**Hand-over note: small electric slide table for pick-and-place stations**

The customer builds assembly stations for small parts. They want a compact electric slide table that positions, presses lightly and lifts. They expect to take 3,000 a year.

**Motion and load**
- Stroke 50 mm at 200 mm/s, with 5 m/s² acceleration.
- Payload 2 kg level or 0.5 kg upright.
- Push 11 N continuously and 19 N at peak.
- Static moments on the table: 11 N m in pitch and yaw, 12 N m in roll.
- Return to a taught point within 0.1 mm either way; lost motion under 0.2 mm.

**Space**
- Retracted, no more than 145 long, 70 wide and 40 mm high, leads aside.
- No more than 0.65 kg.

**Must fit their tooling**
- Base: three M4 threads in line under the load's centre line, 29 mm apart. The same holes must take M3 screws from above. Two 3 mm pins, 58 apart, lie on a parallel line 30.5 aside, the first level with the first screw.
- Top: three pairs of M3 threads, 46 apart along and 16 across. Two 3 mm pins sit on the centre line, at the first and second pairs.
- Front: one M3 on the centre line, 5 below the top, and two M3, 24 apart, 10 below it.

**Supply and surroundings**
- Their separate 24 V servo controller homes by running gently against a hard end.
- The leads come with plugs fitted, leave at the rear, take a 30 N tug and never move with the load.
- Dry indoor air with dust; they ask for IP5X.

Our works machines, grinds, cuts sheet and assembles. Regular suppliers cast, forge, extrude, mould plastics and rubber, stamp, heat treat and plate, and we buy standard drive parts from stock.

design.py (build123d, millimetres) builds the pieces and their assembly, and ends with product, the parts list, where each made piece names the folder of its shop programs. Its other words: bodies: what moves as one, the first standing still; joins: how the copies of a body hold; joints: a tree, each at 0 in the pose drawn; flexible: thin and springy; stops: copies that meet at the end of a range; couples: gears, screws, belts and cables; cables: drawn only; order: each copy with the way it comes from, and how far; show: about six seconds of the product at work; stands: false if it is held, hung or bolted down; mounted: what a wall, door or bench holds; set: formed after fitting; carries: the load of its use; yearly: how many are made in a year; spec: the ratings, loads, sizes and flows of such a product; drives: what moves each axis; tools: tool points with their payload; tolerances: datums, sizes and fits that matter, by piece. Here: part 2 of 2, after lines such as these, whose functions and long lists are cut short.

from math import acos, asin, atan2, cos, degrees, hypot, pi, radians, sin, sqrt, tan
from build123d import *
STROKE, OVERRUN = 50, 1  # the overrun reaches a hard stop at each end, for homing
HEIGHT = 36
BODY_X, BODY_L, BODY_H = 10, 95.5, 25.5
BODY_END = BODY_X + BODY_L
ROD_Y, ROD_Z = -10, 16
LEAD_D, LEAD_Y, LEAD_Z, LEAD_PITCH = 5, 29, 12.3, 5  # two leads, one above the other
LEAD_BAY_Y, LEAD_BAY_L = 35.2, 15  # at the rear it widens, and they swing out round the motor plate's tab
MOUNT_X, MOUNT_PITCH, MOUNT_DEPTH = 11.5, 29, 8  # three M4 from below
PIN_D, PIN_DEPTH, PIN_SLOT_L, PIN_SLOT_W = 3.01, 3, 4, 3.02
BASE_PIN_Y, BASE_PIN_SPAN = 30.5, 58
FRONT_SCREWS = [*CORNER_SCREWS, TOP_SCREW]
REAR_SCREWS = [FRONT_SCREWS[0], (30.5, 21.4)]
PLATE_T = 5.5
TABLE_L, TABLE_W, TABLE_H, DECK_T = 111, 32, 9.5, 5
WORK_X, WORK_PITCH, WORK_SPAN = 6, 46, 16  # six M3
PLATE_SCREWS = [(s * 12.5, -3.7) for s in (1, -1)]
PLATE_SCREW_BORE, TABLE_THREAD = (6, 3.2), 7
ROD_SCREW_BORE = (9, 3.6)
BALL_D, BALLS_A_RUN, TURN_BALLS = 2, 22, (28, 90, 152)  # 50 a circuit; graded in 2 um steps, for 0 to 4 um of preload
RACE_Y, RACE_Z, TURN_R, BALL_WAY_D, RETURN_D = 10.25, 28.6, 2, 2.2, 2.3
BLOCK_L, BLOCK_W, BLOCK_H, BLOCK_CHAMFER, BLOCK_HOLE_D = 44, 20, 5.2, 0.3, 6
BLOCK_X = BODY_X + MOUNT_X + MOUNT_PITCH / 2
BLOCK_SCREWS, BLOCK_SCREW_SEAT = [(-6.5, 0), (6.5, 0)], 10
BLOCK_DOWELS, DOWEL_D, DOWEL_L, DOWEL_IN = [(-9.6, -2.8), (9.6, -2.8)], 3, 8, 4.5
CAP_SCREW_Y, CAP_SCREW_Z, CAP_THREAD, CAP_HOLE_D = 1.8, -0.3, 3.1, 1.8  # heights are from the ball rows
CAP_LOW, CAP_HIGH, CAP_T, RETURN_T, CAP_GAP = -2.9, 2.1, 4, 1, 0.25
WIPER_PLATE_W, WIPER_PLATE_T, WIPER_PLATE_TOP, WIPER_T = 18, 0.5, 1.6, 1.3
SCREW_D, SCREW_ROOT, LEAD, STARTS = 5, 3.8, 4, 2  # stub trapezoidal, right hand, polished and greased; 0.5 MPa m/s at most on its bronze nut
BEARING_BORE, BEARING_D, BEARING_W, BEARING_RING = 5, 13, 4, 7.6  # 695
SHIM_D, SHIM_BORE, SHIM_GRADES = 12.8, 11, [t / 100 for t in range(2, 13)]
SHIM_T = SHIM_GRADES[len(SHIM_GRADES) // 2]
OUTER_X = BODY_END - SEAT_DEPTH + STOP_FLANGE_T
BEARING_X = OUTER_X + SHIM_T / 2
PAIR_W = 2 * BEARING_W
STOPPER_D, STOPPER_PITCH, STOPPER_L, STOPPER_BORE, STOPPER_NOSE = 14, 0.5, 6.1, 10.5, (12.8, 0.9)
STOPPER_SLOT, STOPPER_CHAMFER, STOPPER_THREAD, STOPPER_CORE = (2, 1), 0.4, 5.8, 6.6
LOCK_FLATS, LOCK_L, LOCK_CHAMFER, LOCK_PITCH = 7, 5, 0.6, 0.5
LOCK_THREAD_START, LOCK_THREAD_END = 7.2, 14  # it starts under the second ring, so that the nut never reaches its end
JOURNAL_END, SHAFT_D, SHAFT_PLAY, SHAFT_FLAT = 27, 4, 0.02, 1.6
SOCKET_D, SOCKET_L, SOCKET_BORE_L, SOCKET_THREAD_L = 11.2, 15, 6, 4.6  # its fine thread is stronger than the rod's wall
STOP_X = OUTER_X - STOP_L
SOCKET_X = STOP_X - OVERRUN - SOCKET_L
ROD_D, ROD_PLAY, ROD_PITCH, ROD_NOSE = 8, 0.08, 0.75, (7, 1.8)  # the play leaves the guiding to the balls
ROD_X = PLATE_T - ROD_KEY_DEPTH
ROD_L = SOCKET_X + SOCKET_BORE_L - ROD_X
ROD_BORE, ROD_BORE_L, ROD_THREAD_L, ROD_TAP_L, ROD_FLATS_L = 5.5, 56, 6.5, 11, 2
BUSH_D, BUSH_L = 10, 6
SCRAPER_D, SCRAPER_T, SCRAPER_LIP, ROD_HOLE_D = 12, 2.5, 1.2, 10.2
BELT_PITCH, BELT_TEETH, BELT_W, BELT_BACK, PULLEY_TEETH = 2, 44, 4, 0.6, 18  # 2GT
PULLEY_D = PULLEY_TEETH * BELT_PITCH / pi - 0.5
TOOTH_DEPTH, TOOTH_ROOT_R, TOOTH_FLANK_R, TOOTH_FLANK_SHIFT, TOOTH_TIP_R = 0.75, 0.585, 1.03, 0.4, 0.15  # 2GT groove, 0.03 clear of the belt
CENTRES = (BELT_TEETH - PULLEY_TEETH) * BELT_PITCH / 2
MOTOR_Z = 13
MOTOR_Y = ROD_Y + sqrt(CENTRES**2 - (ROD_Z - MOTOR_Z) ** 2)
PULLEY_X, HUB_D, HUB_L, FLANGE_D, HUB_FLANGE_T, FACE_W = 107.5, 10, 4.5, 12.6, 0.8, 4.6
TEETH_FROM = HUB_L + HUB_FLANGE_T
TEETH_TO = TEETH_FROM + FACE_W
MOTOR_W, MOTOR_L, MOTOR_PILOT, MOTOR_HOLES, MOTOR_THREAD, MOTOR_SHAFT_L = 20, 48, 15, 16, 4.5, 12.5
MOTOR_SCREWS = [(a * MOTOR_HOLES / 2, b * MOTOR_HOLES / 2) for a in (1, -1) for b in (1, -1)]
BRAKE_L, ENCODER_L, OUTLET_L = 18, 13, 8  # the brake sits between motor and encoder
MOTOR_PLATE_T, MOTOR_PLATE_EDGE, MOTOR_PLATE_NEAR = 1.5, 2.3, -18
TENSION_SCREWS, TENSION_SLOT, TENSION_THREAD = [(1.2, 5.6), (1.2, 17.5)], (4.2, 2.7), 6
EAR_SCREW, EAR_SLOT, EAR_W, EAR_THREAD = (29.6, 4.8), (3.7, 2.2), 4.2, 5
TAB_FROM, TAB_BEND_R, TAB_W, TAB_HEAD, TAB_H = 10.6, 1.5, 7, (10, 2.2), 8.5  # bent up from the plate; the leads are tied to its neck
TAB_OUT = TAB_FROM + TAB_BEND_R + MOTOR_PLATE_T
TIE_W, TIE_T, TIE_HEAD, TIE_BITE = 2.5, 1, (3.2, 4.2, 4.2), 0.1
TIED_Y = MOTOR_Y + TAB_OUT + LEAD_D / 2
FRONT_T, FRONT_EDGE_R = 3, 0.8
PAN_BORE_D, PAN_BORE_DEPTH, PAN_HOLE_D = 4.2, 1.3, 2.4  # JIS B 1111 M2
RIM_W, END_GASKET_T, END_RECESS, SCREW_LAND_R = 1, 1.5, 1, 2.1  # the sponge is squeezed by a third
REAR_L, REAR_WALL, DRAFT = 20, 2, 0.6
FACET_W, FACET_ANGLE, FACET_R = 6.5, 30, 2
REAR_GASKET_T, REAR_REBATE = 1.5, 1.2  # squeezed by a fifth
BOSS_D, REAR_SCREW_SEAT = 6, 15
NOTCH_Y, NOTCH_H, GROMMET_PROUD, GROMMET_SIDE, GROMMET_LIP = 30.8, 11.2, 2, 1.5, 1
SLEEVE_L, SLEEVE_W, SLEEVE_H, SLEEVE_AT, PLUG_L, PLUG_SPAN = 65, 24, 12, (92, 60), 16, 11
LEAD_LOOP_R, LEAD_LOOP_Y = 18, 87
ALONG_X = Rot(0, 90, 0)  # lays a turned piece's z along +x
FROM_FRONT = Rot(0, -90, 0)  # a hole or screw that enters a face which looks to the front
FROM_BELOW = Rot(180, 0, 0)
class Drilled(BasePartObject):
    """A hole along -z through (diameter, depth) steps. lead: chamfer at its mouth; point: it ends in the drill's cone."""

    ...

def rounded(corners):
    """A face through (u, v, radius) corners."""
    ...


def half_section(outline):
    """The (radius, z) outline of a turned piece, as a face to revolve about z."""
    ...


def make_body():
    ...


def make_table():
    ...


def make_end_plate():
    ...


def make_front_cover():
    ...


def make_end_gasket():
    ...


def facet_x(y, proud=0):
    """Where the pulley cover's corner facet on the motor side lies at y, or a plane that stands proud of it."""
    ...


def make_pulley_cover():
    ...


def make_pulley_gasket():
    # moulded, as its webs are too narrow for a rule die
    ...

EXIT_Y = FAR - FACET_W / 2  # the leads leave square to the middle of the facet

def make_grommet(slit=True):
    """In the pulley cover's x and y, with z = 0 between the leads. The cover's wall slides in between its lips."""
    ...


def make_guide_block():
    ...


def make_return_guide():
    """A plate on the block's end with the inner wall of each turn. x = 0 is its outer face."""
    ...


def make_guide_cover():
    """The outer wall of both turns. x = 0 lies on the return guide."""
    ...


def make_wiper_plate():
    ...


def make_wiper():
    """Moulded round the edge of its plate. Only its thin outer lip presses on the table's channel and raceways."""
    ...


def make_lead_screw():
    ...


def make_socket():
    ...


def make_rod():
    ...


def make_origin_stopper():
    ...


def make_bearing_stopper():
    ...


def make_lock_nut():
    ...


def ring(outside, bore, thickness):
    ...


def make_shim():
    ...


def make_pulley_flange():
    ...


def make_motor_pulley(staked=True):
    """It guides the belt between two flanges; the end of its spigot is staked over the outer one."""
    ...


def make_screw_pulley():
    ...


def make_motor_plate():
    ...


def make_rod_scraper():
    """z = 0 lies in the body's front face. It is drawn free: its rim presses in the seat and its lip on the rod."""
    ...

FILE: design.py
# ---- Bought parts


def make_belt():
    """Closed 2GT belt: the screw's pulley at the origin, the motor's along +x."""
    r, tooth_r = PULLEY_D / 2, TOOTH_ROOT_R - 0.035
    sunk = r - TOOTH_DEPTH + 0.05 + tooth_r
    wrap = [radians(90 + 360 / PULLEY_TEETH * i) for i in range(PULLEY_TEETH // 2 + 1)]
    teeth = [Location((x + s * sunk * cos(a), s * sunk * sin(a)), degrees(a) + 90 - 90 * s) for a in wrap for x, s in ((0, 1), (CENTRES, -1))]
    teeth += [Location((BELT_PITCH * i, s * sunk), 90 * s) for i in range(1, round(CENTRES / BELT_PITCH)) for s in (1, -1)]
    with BuildPart() as belt:
        with BuildSketch():
            with Locations((CENTRES / 2, 0)):
                SlotCenterToCenter(CENTRES, 2 * (r + BELT_BACK))
                SlotCenterToCenter(CENTRES, 2 * r, mode=Mode.SUBTRACT)
            with Locations(*teeth):
                Circle(tooth_r)
        extrude(amount=BELT_W)
    return belt.part


def tie_loop(out):
    """The tie's way round the tab's neck and both leads, or a line that far outside it. Origin between the leads."""
    back, r, rise = LEAD_D / 2 + MOTOR_PLATE_T, LEAD_D / 2 - TIE_BITE, (LEAD_PITCH - TAB_W) / 2
    a = atan2(rise, back) + asin(r / hypot(rise, back))
    side = [(u, TAB_W / 2 + (u + back) * tan(a) + out / cos(a), bend) for u, bend in ((-back - out, out), (r + out, r + out))]
    return rounded([(u, -v, bend) for u, v, bend in side] + side[::-1])


def make_lead_tie():
    outer, inner = tie_loop(TIE_T), tie_loop(0)
    with BuildPart() as tie:
        with BuildSketch():
            add(outer)
            add(inner, mode=Mode.SUBTRACT)
        extrude(amount=TIE_W)
        with Locations((-LEAD_D / 2 - MOTOR_PLATE_T - TIE_T, 0, TIE_W / 2)):
            Box(*TIE_HEAD, align=(Align.MAX, Align.CENTER, Align.CENTER))
    return tie.part


def motor_frame():
    with BuildSketch() as frame:
        Rectangle(MOTOR_W, MOTOR_W)
        chamfer(frame.vertices(), 1.2)
    return frame.sketch


def lead_outlet(z):
    """The gland on the motor's flank from which a lead at height z runs to the rear."""
    with BuildSketch() as outlet:
        with Locations((MOTOR_W / 2 - 0.5, z - MOTOR_Z)):
            Rectangle(LEAD_Y - MOTOR_Y - MOTOR_W / 2 + 0.5, LEAD_D - 0.1, align=(Align.MIN, Align.CENTER))
        with Locations((LEAD_Y - MOTOR_Y, z - MOTOR_Z)):
            Circle(LEAD_D / 2 - 0.05)
    return outlet.sketch


POWER_Z, SIGNAL_Z = LEAD_Z - LEAD_PITCH / 2, LEAD_Z + LEAD_PITCH / 2
MAGNET_D, MAGNET_L, END_BELL = 9, 32, 7
BOARD_Z, BOARD_T, DISC_Z = -MOTOR_L - 1.5, 1, -MOTOR_L - 6


def make_motor_stator():
    """The case with its winding and bearings; z = 0 is its mounting face."""
    frame, outlet = motor_frame(), lead_outlet(POWER_Z)
    with BuildPart() as motor:
        extrude(frame, MOTOR_L, dir=(0, 0, -1))
        extrude(Pos(0, 0, -MOTOR_L) * outlet, OUTLET_L, dir=(0, 0, 1))
        Cylinder(MOTOR_PILOT / 2, MOTOR_PLATE_T, align=(Align.CENTER, Align.CENTER, Align.MIN))
        Cylinder(SHAFT_D / 2 + 0.02, 3 * MOTOR_L, mode=Mode.SUBTRACT)
        with Locations((0, 0, -MOTOR_L / 2)):
            Cylinder(MAGNET_D / 2 + 0.3, MOTOR_L - 2 * END_BELL, mode=Mode.SUBTRACT)
        with Locations(*MOTOR_SCREWS):
            Drilled((2, MOTOR_THREAD))
    return motor.part


def make_motor_rotor():
    """Shaft and magnet; the flat looks along +x."""
    r, tip, bell = (SHAFT_D - SHAFT_PLAY) / 2, MOTOR_SHAFT_L, END_BELL + 0.03
    magnet = [(MOTOR_L - MAGNET_L) / 2, (MOTOR_L + MAGNET_L) / 2]
    with BuildPart() as rotor:
        revolve(half_section([
            (0, tip), (r - 0.3, tip), (r, tip - 0.3), (r, -bell), (r + 1, -bell), (r + 1, -magnet[0]), (MAGNET_D / 2, -magnet[0]), (MAGNET_D / 2, -magnet[1]),
            (r + 1, -magnet[1]), (r + 1, bell - MOTOR_L), (r, bell - MOTOR_L), (r, DISC_Z - 3 - BRAKE_L), (0, DISC_Z - 3 - BRAKE_L)]), Axis.Z)
        with Locations((SHAFT_FLAT, 0, PULLEY_X - BODY_END)):
            Box(SHAFT_D, SHAFT_D, MOTOR_L, align=(Align.MIN, Align.CENTER, Align.MIN), mode=Mode.SUBTRACT)
    return rotor.part


def make_motor_brake():
    """Holds the shaft by springs when it has no power; drawn as one with its disc. z = 0 lies on the motor's tail."""
    frame = motor_frame()
    with BuildPart() as brake:
        extrude(frame, BRAKE_L, dir=(0, 0, -1))
        Cylinder(SHAFT_D / 2 + 0.02, 3 * BRAKE_L, mode=Mode.SUBTRACT)
    return brake.part


def make_encoder_disc():
    r = (SHAFT_D - SHAFT_PLAY) / 2
    with BuildPart() as disc:
        revolve(half_section([(r, DISC_Z), (7, DISC_Z), (7, DISC_Z - 0.4), (3.5, DISC_Z - 0.4), (3.5, DISC_Z - 3), (r, DISC_Z - 3)]), Axis.Z)
    return disc.part


def make_encoder_board():
    """On two posts on the brake's tail, with its forked read head and line driver."""
    with BuildPart() as board:
        with BuildSketch(Plane.XY.offset(BOARD_Z)):
            RectangleRounded(MOTOR_W - 2.6, MOTOR_W - 2.6, 2)
            Circle(SHAFT_D / 2 + 1, mode=Mode.SUBTRACT)
        extrude(amount=-BOARD_T)
        with BuildSketch(Plane.XY.offset(BOARD_Z)):
            with Locations((6, 6), (-6, -6)):
                Circle(1.5)
        extrude(amount=-MOTOR_L - BOARD_Z)
        with Locations((-6.7, 0, BOARD_Z - BOARD_T)):
            Box(3.6, 6, 6.5, align=(Align.CENTER, Align.CENTER, Align.MAX))
        with Locations((0, 0, DISC_Z - 0.2)):
            Cylinder(7.3, 1.2, mode=Mode.SUBTRACT)
        with Locations((1, 6, BOARD_Z - BOARD_T), (1, -6, BOARD_Z - BOARD_T)):
            Box(5, 4, 1.2, align=(Align.CENTER, Align.CENTER, Align.MAX))
    return board.part


def make_encoder_cap():
    frame, outlet = motor_frame(), lead_outlet(SIGNAL_Z)
    with BuildPart() as cap:
        extrude(Pos(0, 0, -MOTOR_L) * frame, ENCODER_L, dir=(0, 0, -1))
        extrude(Pos(0, 0, -MOTOR_L - 2) * outlet, OUTLET_L, dir=(0, 0, -1))
        with BuildSketch(Plane.XY.offset(-MOTOR_L)):
            RectangleRounded(MOTOR_W - 2, MOTOR_W - 2, 2)
        extrude(amount=1 - ENCODER_L, mode=Mode.SUBTRACT)
    return cap.part


def make_sleeve():
    """Soft boot round both plugs; the leads enter at z = 0."""
    rows = [(0, 12.4, 7.4), (18, 12.4, 7.4), (38, SLEEVE_W, SLEEVE_H), (SLEEVE_L, SLEEVE_W, SLEEVE_H)]
    with BuildPart() as sleeve:
        for wall, mode in ((0, Mode.ADD), (1, Mode.SUBTRACT)):
            for z, w, h in rows:
                with BuildSketch(Plane.XY.offset(z)):
                    RectangleRounded(w - 2 * wall, h - 2 * wall, (3.5 if w < SLEEVE_W else 2) - wall)
            loft(ruled=True, mode=mode)
    return sleeve.part


def make_plug(columns):
    """A keyed crimp housing with two rows of contacts; its face is at z = 0."""
    with BuildPart() as plug:
        with BuildSketch():
            RectangleRounded(PLUG_SPAN, SLEEVE_H - 2, 1)
        extrude(amount=-PLUG_L)
        with Locations((0, SLEEVE_H / 2 - 1, 0)):  # keyway
            Box(2, 2, PLUG_L, mode=Mode.SUBTRACT)
        with GridLocations((PLUG_SPAN - 2) / columns, 3, columns, 2):
            Box(5.4 / columns, 5.4 / columns, 10, mode=Mode.SUBTRACT)
    return plug.part


def make_bearing_inner():
    return ring(BEARING_RING, BEARING_BORE, BEARING_W)


def make_bearing_outer():
    """Outer ring with its balls and shields."""
    r, inner, lip = BEARING_D / 2, BEARING_RING / 2 + 0.02, SHIM_BORE / 2
    with BuildPart() as outer:
        revolve(half_section([(lip, 0), (r, 0), (r, BEARING_W), (lip, BEARING_W), (lip, BEARING_W - 0.3), (inner, BEARING_W - 0.3), (inner, 0.3), (lip, 0.3)]), Axis.Z)
    return outer.part


def make_bush():
    with BuildPart() as bush:
        add(ring(BUSH_D, ROD_D, BUSH_L))
        chamfer(bush.edges().filter_by(GeomType.CIRCLE), 0.3)
    return bush.part


def make_ball():
    with BuildPart() as ball:
        Sphere(BALL_D / 2)
    return ball.part


def make_dowel():
    with BuildPart() as dowel:
        Cylinder(DOWEL_D / 2, DOWEL_L, align=(Align.CENTER, Align.CENTER, Align.MIN))
        chamfer(dowel.edges().filter_by(GeomType.CIRCLE), 0.1 * DOWEL_D)
    return dowel.part


def make_cap_screw(d, length, head_d, head_h, key):
    with BuildPart() as screw:
        revolve(half_section([(0, -length), (0.38 * d, -length), (d / 2, 0.12 * d - length), (d / 2, 0), (head_d / 2, 0),
                              (head_d / 2, 0.9 * head_h), (head_d / 2 - 0.08 * head_h, head_h), (0, head_h)]), Axis.Z)
        with BuildSketch(Plane.XY.offset(head_h)):
            RegularPolygon(key / 2, 6, major_radius=False)
        extrude(amount=-0.55 * head_h, mode=Mode.SUBTRACT)
    return screw.part


def make_pan_screw(length):
    """JIS B 1111 M2, with a cross recess."""
    r, head = 1.75, PAN_BORE_DEPTH
    with BuildPart() as screw:
        revolve(half_section([(0, -length), (0.76, -length), (1, 0.24 - length), (1, 0), (r, 0), (r, head), (0, head)]), Axis.Z)
        fillet(screw.edges().sort_by(Axis.Z)[-1], 0.7)
        with Locations((0, 0, head)):
            Box(2.2, 0.5, 1.8, mode=Mode.SUBTRACT)
            Box(0.5, 2.2, 1.8, mode=Mode.SUBTRACT)
    return screw.part


SET_SCREW_L = 3


def make_set_screw():
    """ISO 4026 M2.5."""
    with BuildPart() as screw:
        revolve(half_section([(0, -SET_SCREW_L), (0.95, -SET_SCREW_L), (1.25, 0.3 - SET_SCREW_L), (1.25, 0), (0, 0)]), Axis.Z)
        with BuildSketch():
            RegularPolygon(0.65, 6, major_radius=False)
        extrude(amount=-1.17, mode=Mode.SUBTRACT)
    return screw.part


HALF_RUN = BLOCK_L / 2 + RETURN_T


def ball_places():
    """Both circuits, as (x, y) from the block's centre: along the raceway, round the rear turn, back, and round the front."""
    last = HALF_RUN - BALL_WAY_D / 2
    half_circuit = [(last * (2 * i / (BALLS_A_RUN - 1) - 1), TURN_R) for i in range(BALLS_A_RUN)]
    half_circuit += [(HALF_RUN + TURN_R * sin(radians(a)), TURN_R * cos(radians(a))) for a in TURN_BALLS]
    return [(way * x, side * (RACE_Y - TURN_R + way * y)) for side in (1, -1) for way in (1, -1) for x, y in half_circuit]


# ---- Places
ON_YZ = Plane.YZ.location  # a flat piece's x and y along y and z
BELT_TILT = degrees(atan2(MOTOR_Z - ROD_Z, MOTOR_Y - ROD_Y))
CLOCK = Rot(0, 0, BELT_TILT + 90)  # pulleys and flats: a groove looks square to the belt's runs
ENDS = [Pos(BLOCK_X, 0, RACE_Z) * Rot(0, 0, a) * Pos(HALF_RUN, 0, 0) for a in (0, 180)]  # rear, front
BALLS = ball_places()


def on_rod(x):
    return Pos(x, ROD_Y, ROD_Z) * ON_YZ


def on_motor(x):
    return Pos(x, MOTOR_Y, MOTOR_Z) * ON_YZ


if __name__ == "__main__":
    pulleys = [on_rod(PULLEY_X) * CLOCK, on_motor(PULLEY_X) * CLOCK]
    sleeve_at = Pos(*SLEEVE_AT, SLEEVE_H / 2) * Rot(0, 0, 180) * ON_YZ
    ball, dowel, set_screw = make_ball(), make_dowel(), make_set_screw()
    return_guide, guide_cover, wiper_plate, wiper = make_return_guide(), make_guide_cover(), make_wiper_plate(), make_wiper()
    inner_ring, outer_ring, front_screw, rear_screw = make_bearing_inner(), make_bearing_outer(), make_pan_screw(6), make_pan_screw(20)
    cap_screw, motor_screw, tension_screw = make_cap_screw(1.6, 8, 3, 1.6, 1.5), make_cap_screw(2, 5, 3.8, 2, 1.5), make_cap_screw(2.5, 6, 4.5, 2.5, 2)
    plate_screw, block_screw = make_cap_screw(3, 8, 5.5, 3, 2.5), make_cap_screw(3, 20, 5.5, 3, 2.5)
    assembly = Compound(children=[
        Pos(BODY_X, 0, 0) * make_body(),  # Body-1
        Pos(BODY_X, 0, 0) * make_front_cover(),  # Front cover-1
        Pos(BODY_X - (END_RECESS + END_GASKET_T) / 2, 0, 0) * ON_YZ * make_end_gasket(),  # End gasket-1
        *[Pos(BODY_X - FRONT_T + PAN_BORE_DEPTH, y, z) * FROM_FRONT * front_screw for y, z in FRONT_SCREWS],  # Front cover screw
        Pos(BODY_END, 0, 0) * make_pulley_cover(),  # Pulley cover-1
        Pos(BODY_END + (REAR_REBATE - REAR_GASKET_T) / 2, 0, 0) * ON_YZ * make_pulley_gasket(),  # Pulley gasket-1
        Pos(BODY_END, 0, LEAD_Z) * make_grommet(),  # Grommet-1
        *[Pos(BODY_END + REAR_SCREW_SEAT, y, z) * ALONG_X * rear_screw for y, z in REAR_SCREWS],  # Pulley cover screw
        Pos(PLATE_T, 0, HEIGHT) * make_table(),  # Table-1
        Pos(0, 0, HEIGHT) * make_end_plate(),  # End plate-1
        *[Pos(PLATE_SCREW_BORE[1], y, HEIGHT + z) * FROM_FRONT * plate_screw for y, z in PLATE_SCREWS],  # End plate screw
        Pos(ROD_SCREW_BORE[1], ROD_Y, ROD_Z) * FROM_FRONT * make_cap_screw(5, 10, 8.5, 3.5, 3),  # Rod screw-1
        Pos(BLOCK_X, 0, BODY_H) * make_guide_block(),  # Guide block-1
        *[Pos(BLOCK_X + x, y, BODY_H - DOWEL_IN) * dowel for x, y in BLOCK_DOWELS],  # Dowel
        *[Pos(BLOCK_X + x, y, BLOCK_SCREW_SEAT) * FROM_BELOW * block_screw for x, y in BLOCK_SCREWS],  # Block screw
        *[end * return_guide for end in ENDS],  # Return guide
        *[end * guide_cover for end in ENDS],  # Guide cover
        *[end * Pos(CAP_T, 0, 0) * ON_YZ * wiper_plate for end in ENDS],  # Wiper plate
        *[end * Pos(CAP_T, 0, 0) * ON_YZ * wiper for end in ENDS],  # Wiper
        *[end * Pos(CAP_T + WIPER_PLATE_T, s * CAP_SCREW_Y, CAP_SCREW_Z) * ALONG_X * cap_screw for end in ENDS for s in (1, -1)],  # Guide cover screw
        *[Pos(BLOCK_X + x, y, RACE_Z) * ball for x, y in BALLS],  # Ball
        on_rod(ROD_X) * Rot(0, 0, 90) * make_rod(),  # Rod-1
        on_rod(SOCKET_X) * CLOCK * make_socket(),  # Socket-1
        on_rod(BODY_X + SCRAPER_T) * make_bush(),  # Rod bush-1
        on_rod(BODY_X) * make_rod_scraper(),  # Rod scraper-1
        on_rod(BEARING_X) * CLOCK * make_lead_screw(),  # Lead screw-1
        on_rod(STOP_X) * make_origin_stopper(),  # Origin stopper-1
        *[on_rod(BEARING_X + i * BEARING_W) * inner_ring for i in (0, 1)],  # Bearing inner ring
        *[on_rod(OUTER_X + i * (BEARING_W + SHIM_T)) * outer_ring for i in (0, 1)],  # Bearing outer ring
        on_rod(OUTER_X + BEARING_W) * make_shim(),  # Shim-1
        on_rod(BEARING_X + PAIR_W) * make_lock_nut(),  # Lock nut-1
        on_rod(OUTER_X + PAIR_W + SHIM_T) * make_bearing_stopper(),  # Bearing stopper-1
        pulleys[0] * make_screw_pulley(),  # Screw pulley-1
        pulleys[1] * make_motor_pulley(),  # Motor pulley-1
        pulleys[1] * Pos(0, 0, TEETH_TO) * make_pulley_flange(),  # Pulley flange-1
        *[place * Pos(SHAFT_FLAT + SET_SCREW_L, 0, HUB_L / 2) * ALONG_X * set_screw for place in pulleys],  # Set screw
        on_rod(PULLEY_X + TEETH_FROM + (FACE_W - BELT_W) / 2) * Rot(0, 0, BELT_TILT) * make_belt(),  # Belt-1
        on_motor(BODY_END) * make_motor_plate(),  # Motor plate-1
        on_motor(BODY_END) * make_motor_stator(),  # Motor stator-1
        on_motor(BODY_END) * CLOCK * make_motor_rotor(),  # Motor rotor-1
        on_motor(BODY_END - MOTOR_L) * make_motor_brake(),  # Motor brake-1
        on_motor(BODY_END - BRAKE_L) * make_encoder_disc(),  # Encoder disc-1
        on_motor(BODY_END - BRAKE_L) * make_encoder_board(),  # Encoder board-1
        on_motor(BODY_END - BRAKE_L) * make_encoder_cap(),  # Encoder cap-1
        *[on_motor(BODY_END + MOTOR_PLATE_T) * Pos(u, v, 0) * motor_screw for u, v in MOTOR_SCREWS],  # Motor screw
        Pos(BODY_END + MOTOR_PLATE_T, *EAR_SCREW) * ALONG_X * motor_screw,  # Motor screw-5
        *[Pos(BODY_END + MOTOR_PLATE_T, y, z) * ALONG_X * tension_screw for y, z in TENSION_SCREWS],  # Tension screw
        Pos(BODY_END + TAB_H - TAB_HEAD[1] - TIE_W, TIED_Y, LEAD_Z) * ON_YZ * make_lead_tie(),  # Lead tie-1
        sleeve_at * make_sleeve(),  # Plug sleeve-1
        sleeve_at * Pos(PLUG_SPAN / 2, 0, SLEEVE_L - 2) * make_plug(3),  # Motor plug-1
        sleeve_at * Pos(-PLUG_SPAN / 2, 0, SLEEVE_L - 2) * make_plug(6),  # Encoder plug-1
    ])


def copies(name, count):
    return [f"{name}-{i + 1}" for i in range(count)]


def thread(male, d, pitch, start, end):
    return {"male": male, "d": d, "pitch": pitch, "from": [0, 0, start], "to": [0, 0, end]}


def put(*names, way=None, travel=20, **more):
    return {"put": list(names), **({"from": way, "travel": travel} if way else {}), **more}


def fill(low, high, way, travel):
    """Steps that feed in the balls between two x, the deepest first; those that lie apart go in together."""
    waiting = sorted((x * way[0], y, f"Ball-{i + 1}") for i, (x, y) in enumerate(BALLS) if low < x <= high)
    steps = []
    for depth, y, name in waiting:
        if not steps or any(abs(y - other) < 1.5 * BALL_D for other, _ in steps[-1]):
            steps.append([])
        steps[-1].append((y, name))
    return [put(*[name for _, name in step], way=way, travel=travel) for step in steps]


def lead(z, side):
    """A lead's way from its outlet along the channel, through the tie and the grommet, and in a loop on the floor to its plug."""
    a, bend_r = radians(FACET_ANGLE), 3.2 * LEAD_D
    out, tangent = [cos(a), sin(a), 0], bend_r * tan(a / 2)
    knee = BODY_END + facet_x(EXIT_Y) - (EXIT_Y - TIED_Y) / tan(a)
    start = BODY_END - MOTOR_L + (OUTLET_L if z == POWER_Z else -BRAKE_L - 2)
    (x, y), level, floor, r, aside = SLEEVE_AT, SLEEVE_H / 2, LEAD_D / 2, LEAD_LOOP_R, side * LEAD_D / 2
    outward = lambda run: [knee + run * out[0], TIED_Y + run * out[1], z]
    far_x = x + 3 * r + aside
    turn = outward((far_x - r * (1 - out[1]) - knee) / out[0])
    return [["base", *spot] for spot in (
        ([start, LEAD_Y, z], REAR), ([BODY_END - LEAD_BAY_L, LEAD_Y, z], REAR), ([BODY_END + MOTOR_PLATE_T, TIED_Y, z], REAR),
        ([knee - tangent, TIED_Y, z], REAR), (outward(tangent), out), (turn, out),
        ([far_x, turn[1] + r * out[0], z - LEAD_PITCH / 2], [0, 1, 0]), ([far_x, LEAD_LOOP_Y, floor], [0, 1, 0]),
        ([x + 2 * r, LEAD_LOOP_Y + r + aside, floor], FRONT), ([x + r - aside, LEAD_LOOP_Y, floor], [0, -1, 0]),
        ([x + r - aside, y + r, floor], [0, -1, 0]), ([x, y + aside, level], FRONT), ([x - 20, y + aside, level], FRONT),
        ([x - SLEEVE_L + 2 + PLUG_L, y + side * PLUG_SPAN / 2, level], FRONT))]


FRONT, REAR, UP, DOWN = [-1, 0, 0], [1, 0, 0], [0, 0, 1], [0, 0, -1]
FLAT_WAY = [0, -sin(radians(BELT_TILT)), cos(radians(BELT_TILT))]
MOTOR = "brushless servo motor 24 V 10 W 3000 rpm, 20 mm frame, with 0.02 N m power-off brake and 800 ppr incremental encoder"
PLUGS = "lead end: 6-pole motor plug 5 A and 12-pole encoder plug, keyed, in a PVC sleeve"
GREY, LIGHT_GREY = "#808080 anodised aluminium", "#b4b4b4 plastic"
TURNED = "free-cutting steel 11SMnPb30"

product = {
    "name": "Electric slide table, size 8, 50 mm stroke",
    "yearly": 3000,
    "pieces": {
        "Body": {"folder": "body", "material": "aluminium 6063-T6", "finish": GREY, "threads": [
            {"male": False, "d": STOPPER_D, "pitch": STOPPER_PITCH, "from": [BODY_L, ROD_Y, ROD_Z], "to": [BODY_L - STOPPER_THREAD, ROD_Y, ROD_Z]}]},
        "Front cover": {"folder": "front_cover", "material": "PC-ABS", "finish": LIGHT_GREY},
        "End gasket": {"folder": "end_gasket", "material": "foam", "finish": "black rubber"},  # soft closed-cell nitrile sponge, ASTM D1056 2B1
        "Pulley cover": {"folder": "pulley_cover", "material": "PC-ABS", "finish": LIGHT_GREY},
        "Pulley gasket": {"folder": "pulley_gasket", "material": "rubber NBR", "finish": "black rubber"},  # 40 Shore A
        "Grommet": {"folder": "grommet", "material": "TPE", "finish": LIGHT_GREY},
        "Table": {"folder": "table", "material": "stainless steel 420", "finish": "#808080 satin nickel"},  # 55 HRC, as is the block
        "End plate": {"folder": "end_plate", "material": "aluminium 6061-T6", "finish": GREY},
        "Guide block": {"folder": "guide_block", "material": "stainless steel 420", "finish": "stainless steel"},
        "Return guide": {"folder": "return_guide", "material": "acetal (POM)", "finish": "white plastic"},
        "Guide cover": {"folder": "guide_cover", "material": "acetal (POM)", "finish": "black plastic"},
        "Wiper plate": {"folder": "wiper_plate", "material": "stainless steel 304", "finish": "stainless steel"},
        "Wiper": {"folder": "wiper", "material": "rubber NBR", "finish": "black rubber"},
        "Rod": {"folder": "rod", "material": "stainless steel 303", "finish": "stainless steel",
                "threads": [thread(True, ROD_D, ROD_PITCH, ROD_L - ROD_THREAD_L, ROD_L - ROD_NOSE[1])]},
        "Socket": {"folder": "socket", "material": "phosphor bronze", "finish": "bronze", "threads": [thread(False, ROD_D, ROD_PITCH, 0, SOCKET_THREAD_L)]},
        "Rod scraper": {"folder": "rod_scraper", "material": "rubber NBR", "finish": "black rubber"},
        "Lead screw": {"folder": "lead_screw", "material": "stainless steel 420", "finish": "stainless steel",
                       "threads": [thread(True, BEARING_BORE, LOCK_PITCH, LOCK_THREAD_START, LOCK_THREAD_END)]},
        "Origin stopper": {"folder": "origin_stopper", "material": TURNED, "finish": "nickel"},
        "Shim": {"folder": "shim", "material": "spring steel", "finish": "steel"},
        "Lock nut": {"folder": "lock_nut", "material": TURNED, "finish": "zinc steel", "threads": [thread(False, BEARING_BORE, LOCK_PITCH, 0, LOCK_L)]},
        "Bearing stopper": {"folder": "bearing_stopper", "material": TURNED, "finish": "nickel",
                            "threads": [thread(True, STOPPER_D, STOPPER_PITCH, STOPPER_NOSE[1], STOPPER_L)]},
        "Screw pulley": {"folder": "screw_pulley", "material": "aluminium 6061-T6", "finish": "anodised aluminium"},
        "Motor pulley": {"folder": "motor_pulley", "material": "aluminium 6061-T6", "finish": "anodised aluminium", "set": True},
        "Pulley flange": {"folder": "pulley_flange", "material": "aluminium 5052-H32", "finish": "aluminium"},
        "Motor plate": {"folder": "motor_plate", "material": "steel DC01", "finish": "zinc steel"},
        "Motor stator": {"bought": MOTOR, "material": "steel", "finish": "blackened steel", "grams": 66, "threads": [
            {"male": False, "d": 2, "pitch": 0.4, "from": [u, v, 0], "to": [u, v, -MOTOR_THREAD]} for u, v in MOTOR_SCREWS]},
        "Motor rotor": {"bought": MOTOR, "material": "steel", "finish": "steel", "grams": 19},
        "Motor brake": {"bought": MOTOR, "material": "steel", "finish": "blackened steel", "grams": 40},
        "Encoder disc": {"bought": MOTOR, "material": "aluminium", "finish": "aluminium", "grams": 0.5},
        "Encoder board": {"bought": MOTOR, "material": "FR4", "finish": "green plastic", "grams": 1.5},
        "Encoder cap": {"bought": MOTOR, "material": "PBT", "finish": "black plastic", "grams": 2},
        "Plug sleeve": {"bought": PLUGS, "material": "PVC", "finish": "black plastic", "grams": 4},
        "Motor plug": {"bought": PLUGS, "material": "PA6", "finish": "white plastic", "grams": 2},
        "Encoder plug": {"bought": PLUGS, "material": "PA6", "finish": "white plastic", "grams": 2},
        "Lead tie": {"bought": "cable tie 2.5 x 100, 80 N, trimmed", "material": "PA6", "finish": "white plastic", "grams": 0.2, "flexible": True},
        "Belt": {"bought": "toothed belt 88-2GT-4, glass cord", "material": "rubber", "finish": "black rubber", "grams": 0.5},
        "Rod bush": {"bought": "wrapped bush 8 x 10 x 6, steel backed, PTFE lined", "material": "steel", "finish": "steel", "grams": 1.3},  # sold 0.04 over its H7 seat
        "Bearing inner ring": {"bought": "BEARING 695"},
        "Bearing outer ring": {"bought": "BEARING 695"},
        "Ball": {"bought": "BALL 2"},
        "Dowel": {"bought": "ISO2338 3x8"},
        "Front cover screw": {"bought": "pan head screw JIS B 1111 M2x6", "material": "steel", "finish": "nickel", "grams": 0.2, "threads": [thread(True, 2, 0.4, 0, -6)]},
        "Pulley cover screw": {"bought": "pan head screw JIS B 1111 M2x20", "material": "steel", "finish": "nickel", "grams": 0.5, "threads": [thread(True, 2, 0.4, 0, -20)]},
        "End plate screw": {"bought": "ISO4762 M3x8", "finish": "#808080 satin nickel"},
        "Rod screw": {"bought": "low-head cap screw DIN 7984 M5x10", "material": "steel", "finish": "#808080 satin nickel", "grams": 2.8,
                      "threads": [thread(True, 5, 0.8, 0, -10)]},
        "Block screw": {"bought": "ISO4762 M3x20"},
        "Guide cover screw": {"bought": "ISO4762 M1.6x8"},
        "Motor screw": {"bought": "ISO4762 M2x5"},
        "Tension screw": {"bought": "ISO4762 M2.5x6"},
        "Set screw": {"bought": "ISO4026 M2.5x3"},
    },
    "bodies": {
        "base": ["Body-1"],
        "table": ["Table-1", "End plate-1", *copies("End plate screw", 2), "Rod screw-1", "Rod-1", "Socket-1"],
        "screw": ["Lead screw-1", *copies("Bearing inner ring", 2), "Lock nut-1", "Screw pulley-1", "Set screw-1"],
        "rotor": ["Motor rotor-1", "Encoder disc-1", "Motor pulley-1", "Pulley flange-1", "Set screw-2"],
    },
    "joins": [
        ["Rod bush-1", "Body-1", "press"], ["Dowel-1", "Body-1", "press"], ["Dowel-2", "Body-1", "press"],
        # Threadlocker, so that the reversing torque undoes nothing. The other screws have it too, except at the PC-ABS covers
        ["Rod-1", "Socket-1", "glue"], ["Lock nut-1", "Lead screw-1", "glue"], ["Bearing stopper-1", "Body-1", "glue"],
        *[[f"Wiper-{i}", f"Wiper plate-{i}", "overmould"] for i in (1, 2)],
        *[[f"Guide cover-{i}", other, "press"] for i in (1, 2) for other in (f"Return guide-{i}", "Guide block-1")],
        ["Motor pulley-1", "Pulley flange-1", "stake"], ["Lead tie-1", "Motor plate-1", "tie"],
    ],
    "joints": [
        {"name": "slide", "type": "slide", "on": "base", "moves": "table", "at": [BLOCK_X, 0, RACE_Z], "axis": FRONT, "range": [-OVERRUN, STROKE + OVERRUN]},
        {"name": "screw", "type": "hinge", "on": "base", "moves": "screw", "at": [BEARING_X, ROD_Y, ROD_Z], "axis": REAR},
        {"name": "motor", "type": "hinge", "on": "base", "moves": "rotor", "at": [BODY_END, MOTOR_Y, MOTOR_Z], "axis": REAR},
    ],
    # The motor turns the screw and the screw moves the slide; the couples count back from the controller's axis
    "couples": [
        {"follows": "screw", "drive": "slide", "ratio": 360 / LEAD, "between": ["Lead screw-1", "Socket-1"], "starts": STARTS},
        {"follows": "motor", "drive": "screw", "between": ["Motor pulley-1", "Screw pulley-1"], "belt": "Belt-1"},
    ],
    "stops": [
        {"joint": "slide", "at": -OVERRUN, "between": ["Socket-1", "Origin stopper-1"]},
        {"joint": "slide", "at": STROKE + OVERRUN, "between": ["Socket-1", "Body-1"]},
    ],
    # 10 W at 3000 rpm is 0.032 N m. Through the 1:1 belt (90%) and the 4 mm lead (55%) that is 25 N, or 19 N after seals and guide.
    # The controller pushes with 11 N; 2 kg level or 0.5 kg upright ask as much at 5 m/s2. The screw doesn't lock itself: without power, the motor's brake holds the load.
    "drives": [{"joint": "slide", "by": ["Motor stator-1", "Motor rotor-1"], "rated": 11, "peak": 19, "speed": 200, "brake": True}],
    "tools": [{"on": "Table-1", "at": [PLATE_T + WORK_X + WORK_PITCH / 2, 0, HEIGHT], "payload_kg": 2}],
    # Both rails come from the separate controller, which takes 24 V DC, 58 W running and 84 W at peak, and limits their current.
    # 24 V, 3.5 A at peak: the controller's three-phase bridge - motor plug - power lead (3 x 0.5 mm2, its screen on the motor's case) - stator.
    # 5 V, 0.1 A and its return: controller - encoder plug - signal lead (twisted pairs) - encoder board, which sends back A, B, index and commutation.
    # 24 V to release the brake, and its return: controller - motor plug - two thin cores in the power lead - brake.
    # There is no fan or limit switch. The stop button is wired to the controller, where it opens the 24 V of motor and brake.
    "cables": [
        {"d": LEAD_D, "finish": "black rubber", "through": lead(POWER_Z, -1)},
        {"d": LEAD_D, "finish": "black rubber", "through": lead(SIGNAL_Z, 1)},
    ],
    "order": [
        put("Body-1"),
        put("Rod bush-1", way=FRONT),
        put(*copies("Dowel", 2), way=UP),
        {"group": "rod", "steps": [put("Socket-1"), put("Rod-1", way=FRONT)]},
        {"group": "spindle", "steps": [  # in a sleeve that centres the shim
            put("Lead screw-1"),
            put("Bearing inner ring-1", "Bearing outer ring-1", way=REAR, travel=30),
            put("Shim-1", way=REAR, travel=30),  # the grade that was gauged for this pair
            put("Bearing inner ring-2", "Bearing outer ring-2", way=REAR, travel=30),
            put("Lock nut-1", way=REAR, travel=30),
            put("Origin stopper-1", way=FRONT, travel=75),
            put("@rod", way=FRONT, travel=70, lead=LEAD, at=[0, ROD_Y, ROD_Z]),
        ]},
        put("@spindle", way=REAR, travel=110),
        put("Bearing stopper-1", way=REAR),
        {"group": "pulley", "steps": [put("Pulley flange-1"), put("Motor pulley-1", way=FRONT)]},
        {"group": "motor", "steps": [
            put("Motor stator-1", "Motor rotor-1", "Motor brake-1", "Encoder disc-1", "Encoder board-1", "Encoder cap-1"),
            put("Motor plate-1", way=REAR),
            put(*copies("Motor screw", 4), way=REAR),
            put("Lead tie-1", in_place="tied"),
            put("@pulley", way=REAR),
            put("Set screw-2", way=FLAT_WAY),
        ]},
        put("@motor", way=REAR, travel=90),
        put("Plug sleeve-1", "Motor plug-1", "Encoder plug-1", way=UP),  # they come on the motor's leads
        put("Screw pulley-1", way=REAR),
        put("Set screw-1", way=FLAT_WAY),
        put(*copies("Tension screw", 2), "Motor screw-5", way=REAR),
        # The belt is closed. With the plate slack it is hooked over the motor's pulley and slid onto the screw's;
        # then the force gauge pushes the plate outward, and its three screws are tightened
        put("Belt-1", in_place="wound"),

        # Each wiper comes out of its mould on its plate
        *[{"group": f"wiper {i}", "steps": [put(f"Wiper plate-{i}"), put(f"Wiper-{i}", way=way)]} for i, way in ((1, REAR), (2, FRONT))],
        # Each guide cover lies open side up, takes the balls of its turns in grease, and is shut by its return guide
        {"group": "rear turns", "steps": [put("Guide cover-1"), *fill(HALF_RUN, BLOCK_L, FRONT, 10), put("Return guide-1", way=FRONT)]},
        {"group": "front turns", "steps": [put("Guide cover-2"), *fill(-BLOCK_L, -HALF_RUN, REAR, 10), put("Return guide-2", way=REAR)]},
        {"group": "block", "steps": [
            put("Guide block-1"),
            put("@rear turns", way=REAR),
            put("@wiper 1", way=REAR),
            put("Guide cover screw-1", "Guide cover screw-2", way=REAR),
        ]},
        put("@block", way=UP),
        put(*copies("Block screw", 2), way=DOWN, travel=35),
        # The guide is filled in place, front end up, with the table held on a rest until the end plate ties it to the rod
        put("Table-1", way=FRONT, travel=TABLE_L + 10),
        *fill(-HALF_RUN, HALF_RUN, FRONT, 60),
        put("@front turns", way=FRONT),
        # The front is closed only now, as the gates of the front turns come in through the open end of the body's pocket
        put("Rod scraper-1", way=FRONT),
        put("End gasket-1", way=FRONT),
        put("Front cover-1", way=FRONT),
        put(*copies("Front cover screw", len(FRONT_SCREWS)), way=FRONT),
        put("@wiper 2", way=FRONT),
        put("Guide cover screw-3", "Guide cover screw-4", way=FRONT),
        put("End plate-1", way=FRONT),
        put(*copies("End plate screw", 2), way=FRONT),
        put("Rod screw-1", way=FRONT),  # last, with the table retracted, so that the rod finds its own place
        put("Pulley gasket-1", way=REAR),  # the plug sleeve passes through it
        put("Grommet-1", way=[0, 1, 0]),  # opened at its slit, and shut round the leads
        put("Pulley cover-1", way=REAR, travel=25),
        put(*copies("Pulley cover screw", 2), way=REAR, travel=30),
    ],
    "show": [
        {"move": {"slide": -OVERRUN}, "seconds": 0.5},
        {"move": {"slide": STROKE}, "seconds": 1.5},
        {"move": {"slide": 20}, "seconds": 1},
        {"move": {"slide": 40}, "seconds": 1},
        {"move": {"slide": 0}, "seconds": 1.5},
    ],
    "tolerances": {  # the locating holes' limits, from the reamer's size; they are masked in the baths
        "Table": {"features": [{"at": [WORK_X, 0, -PIN_DEPTH / 2], "size": [0, 0.02]}]},
        "Body": {"features": [{"at": [MOUNT_X, BASE_PIN_Y, PIN_DEPTH / 2], "size": [-0.01, 0.015]}]},
    },
    "carries": [{"on": ["Table-1"], "newtons": 20}],
    "stands": False,
    "mounted": ["Body-1"],  # by its three M4 threads
    "spec": {
        "grams": 640, "size": [BODY_END + REAR_L + GROMMET_PROUD, None, HEIGHT],
        "volts": 24, "watts": 10,  # the motor's rating
        "mates": [["Table-1", "M3"], ["End plate-1", "M3"], ["Body-1", "M4"]],
        "ip": 50,
        "loads": [
            {"joint": "slide", "newtons": 19},
            {"on": "Motor plate-1", "newtons": 30, "way": REAR, "at": [BODY_END + TAB_H - TAB_HEAD[1], MOTOR_Y + TAB_OUT, LEAD_Z]},  # a tug on the leads
            # the static moments of 11 N m in pitch and yaw, as forces on the table's rear end
            *[{"on": "Table-1", "newtons": round(11000 / (PLATE_T + TABLE_L - BLOCK_X)), "way": way, "at": [PLATE_T + TABLE_L, 0, HEIGHT - DECK_T / 2]} for way in (DOWN, [0, 1, 0])],
        ],
    },
}
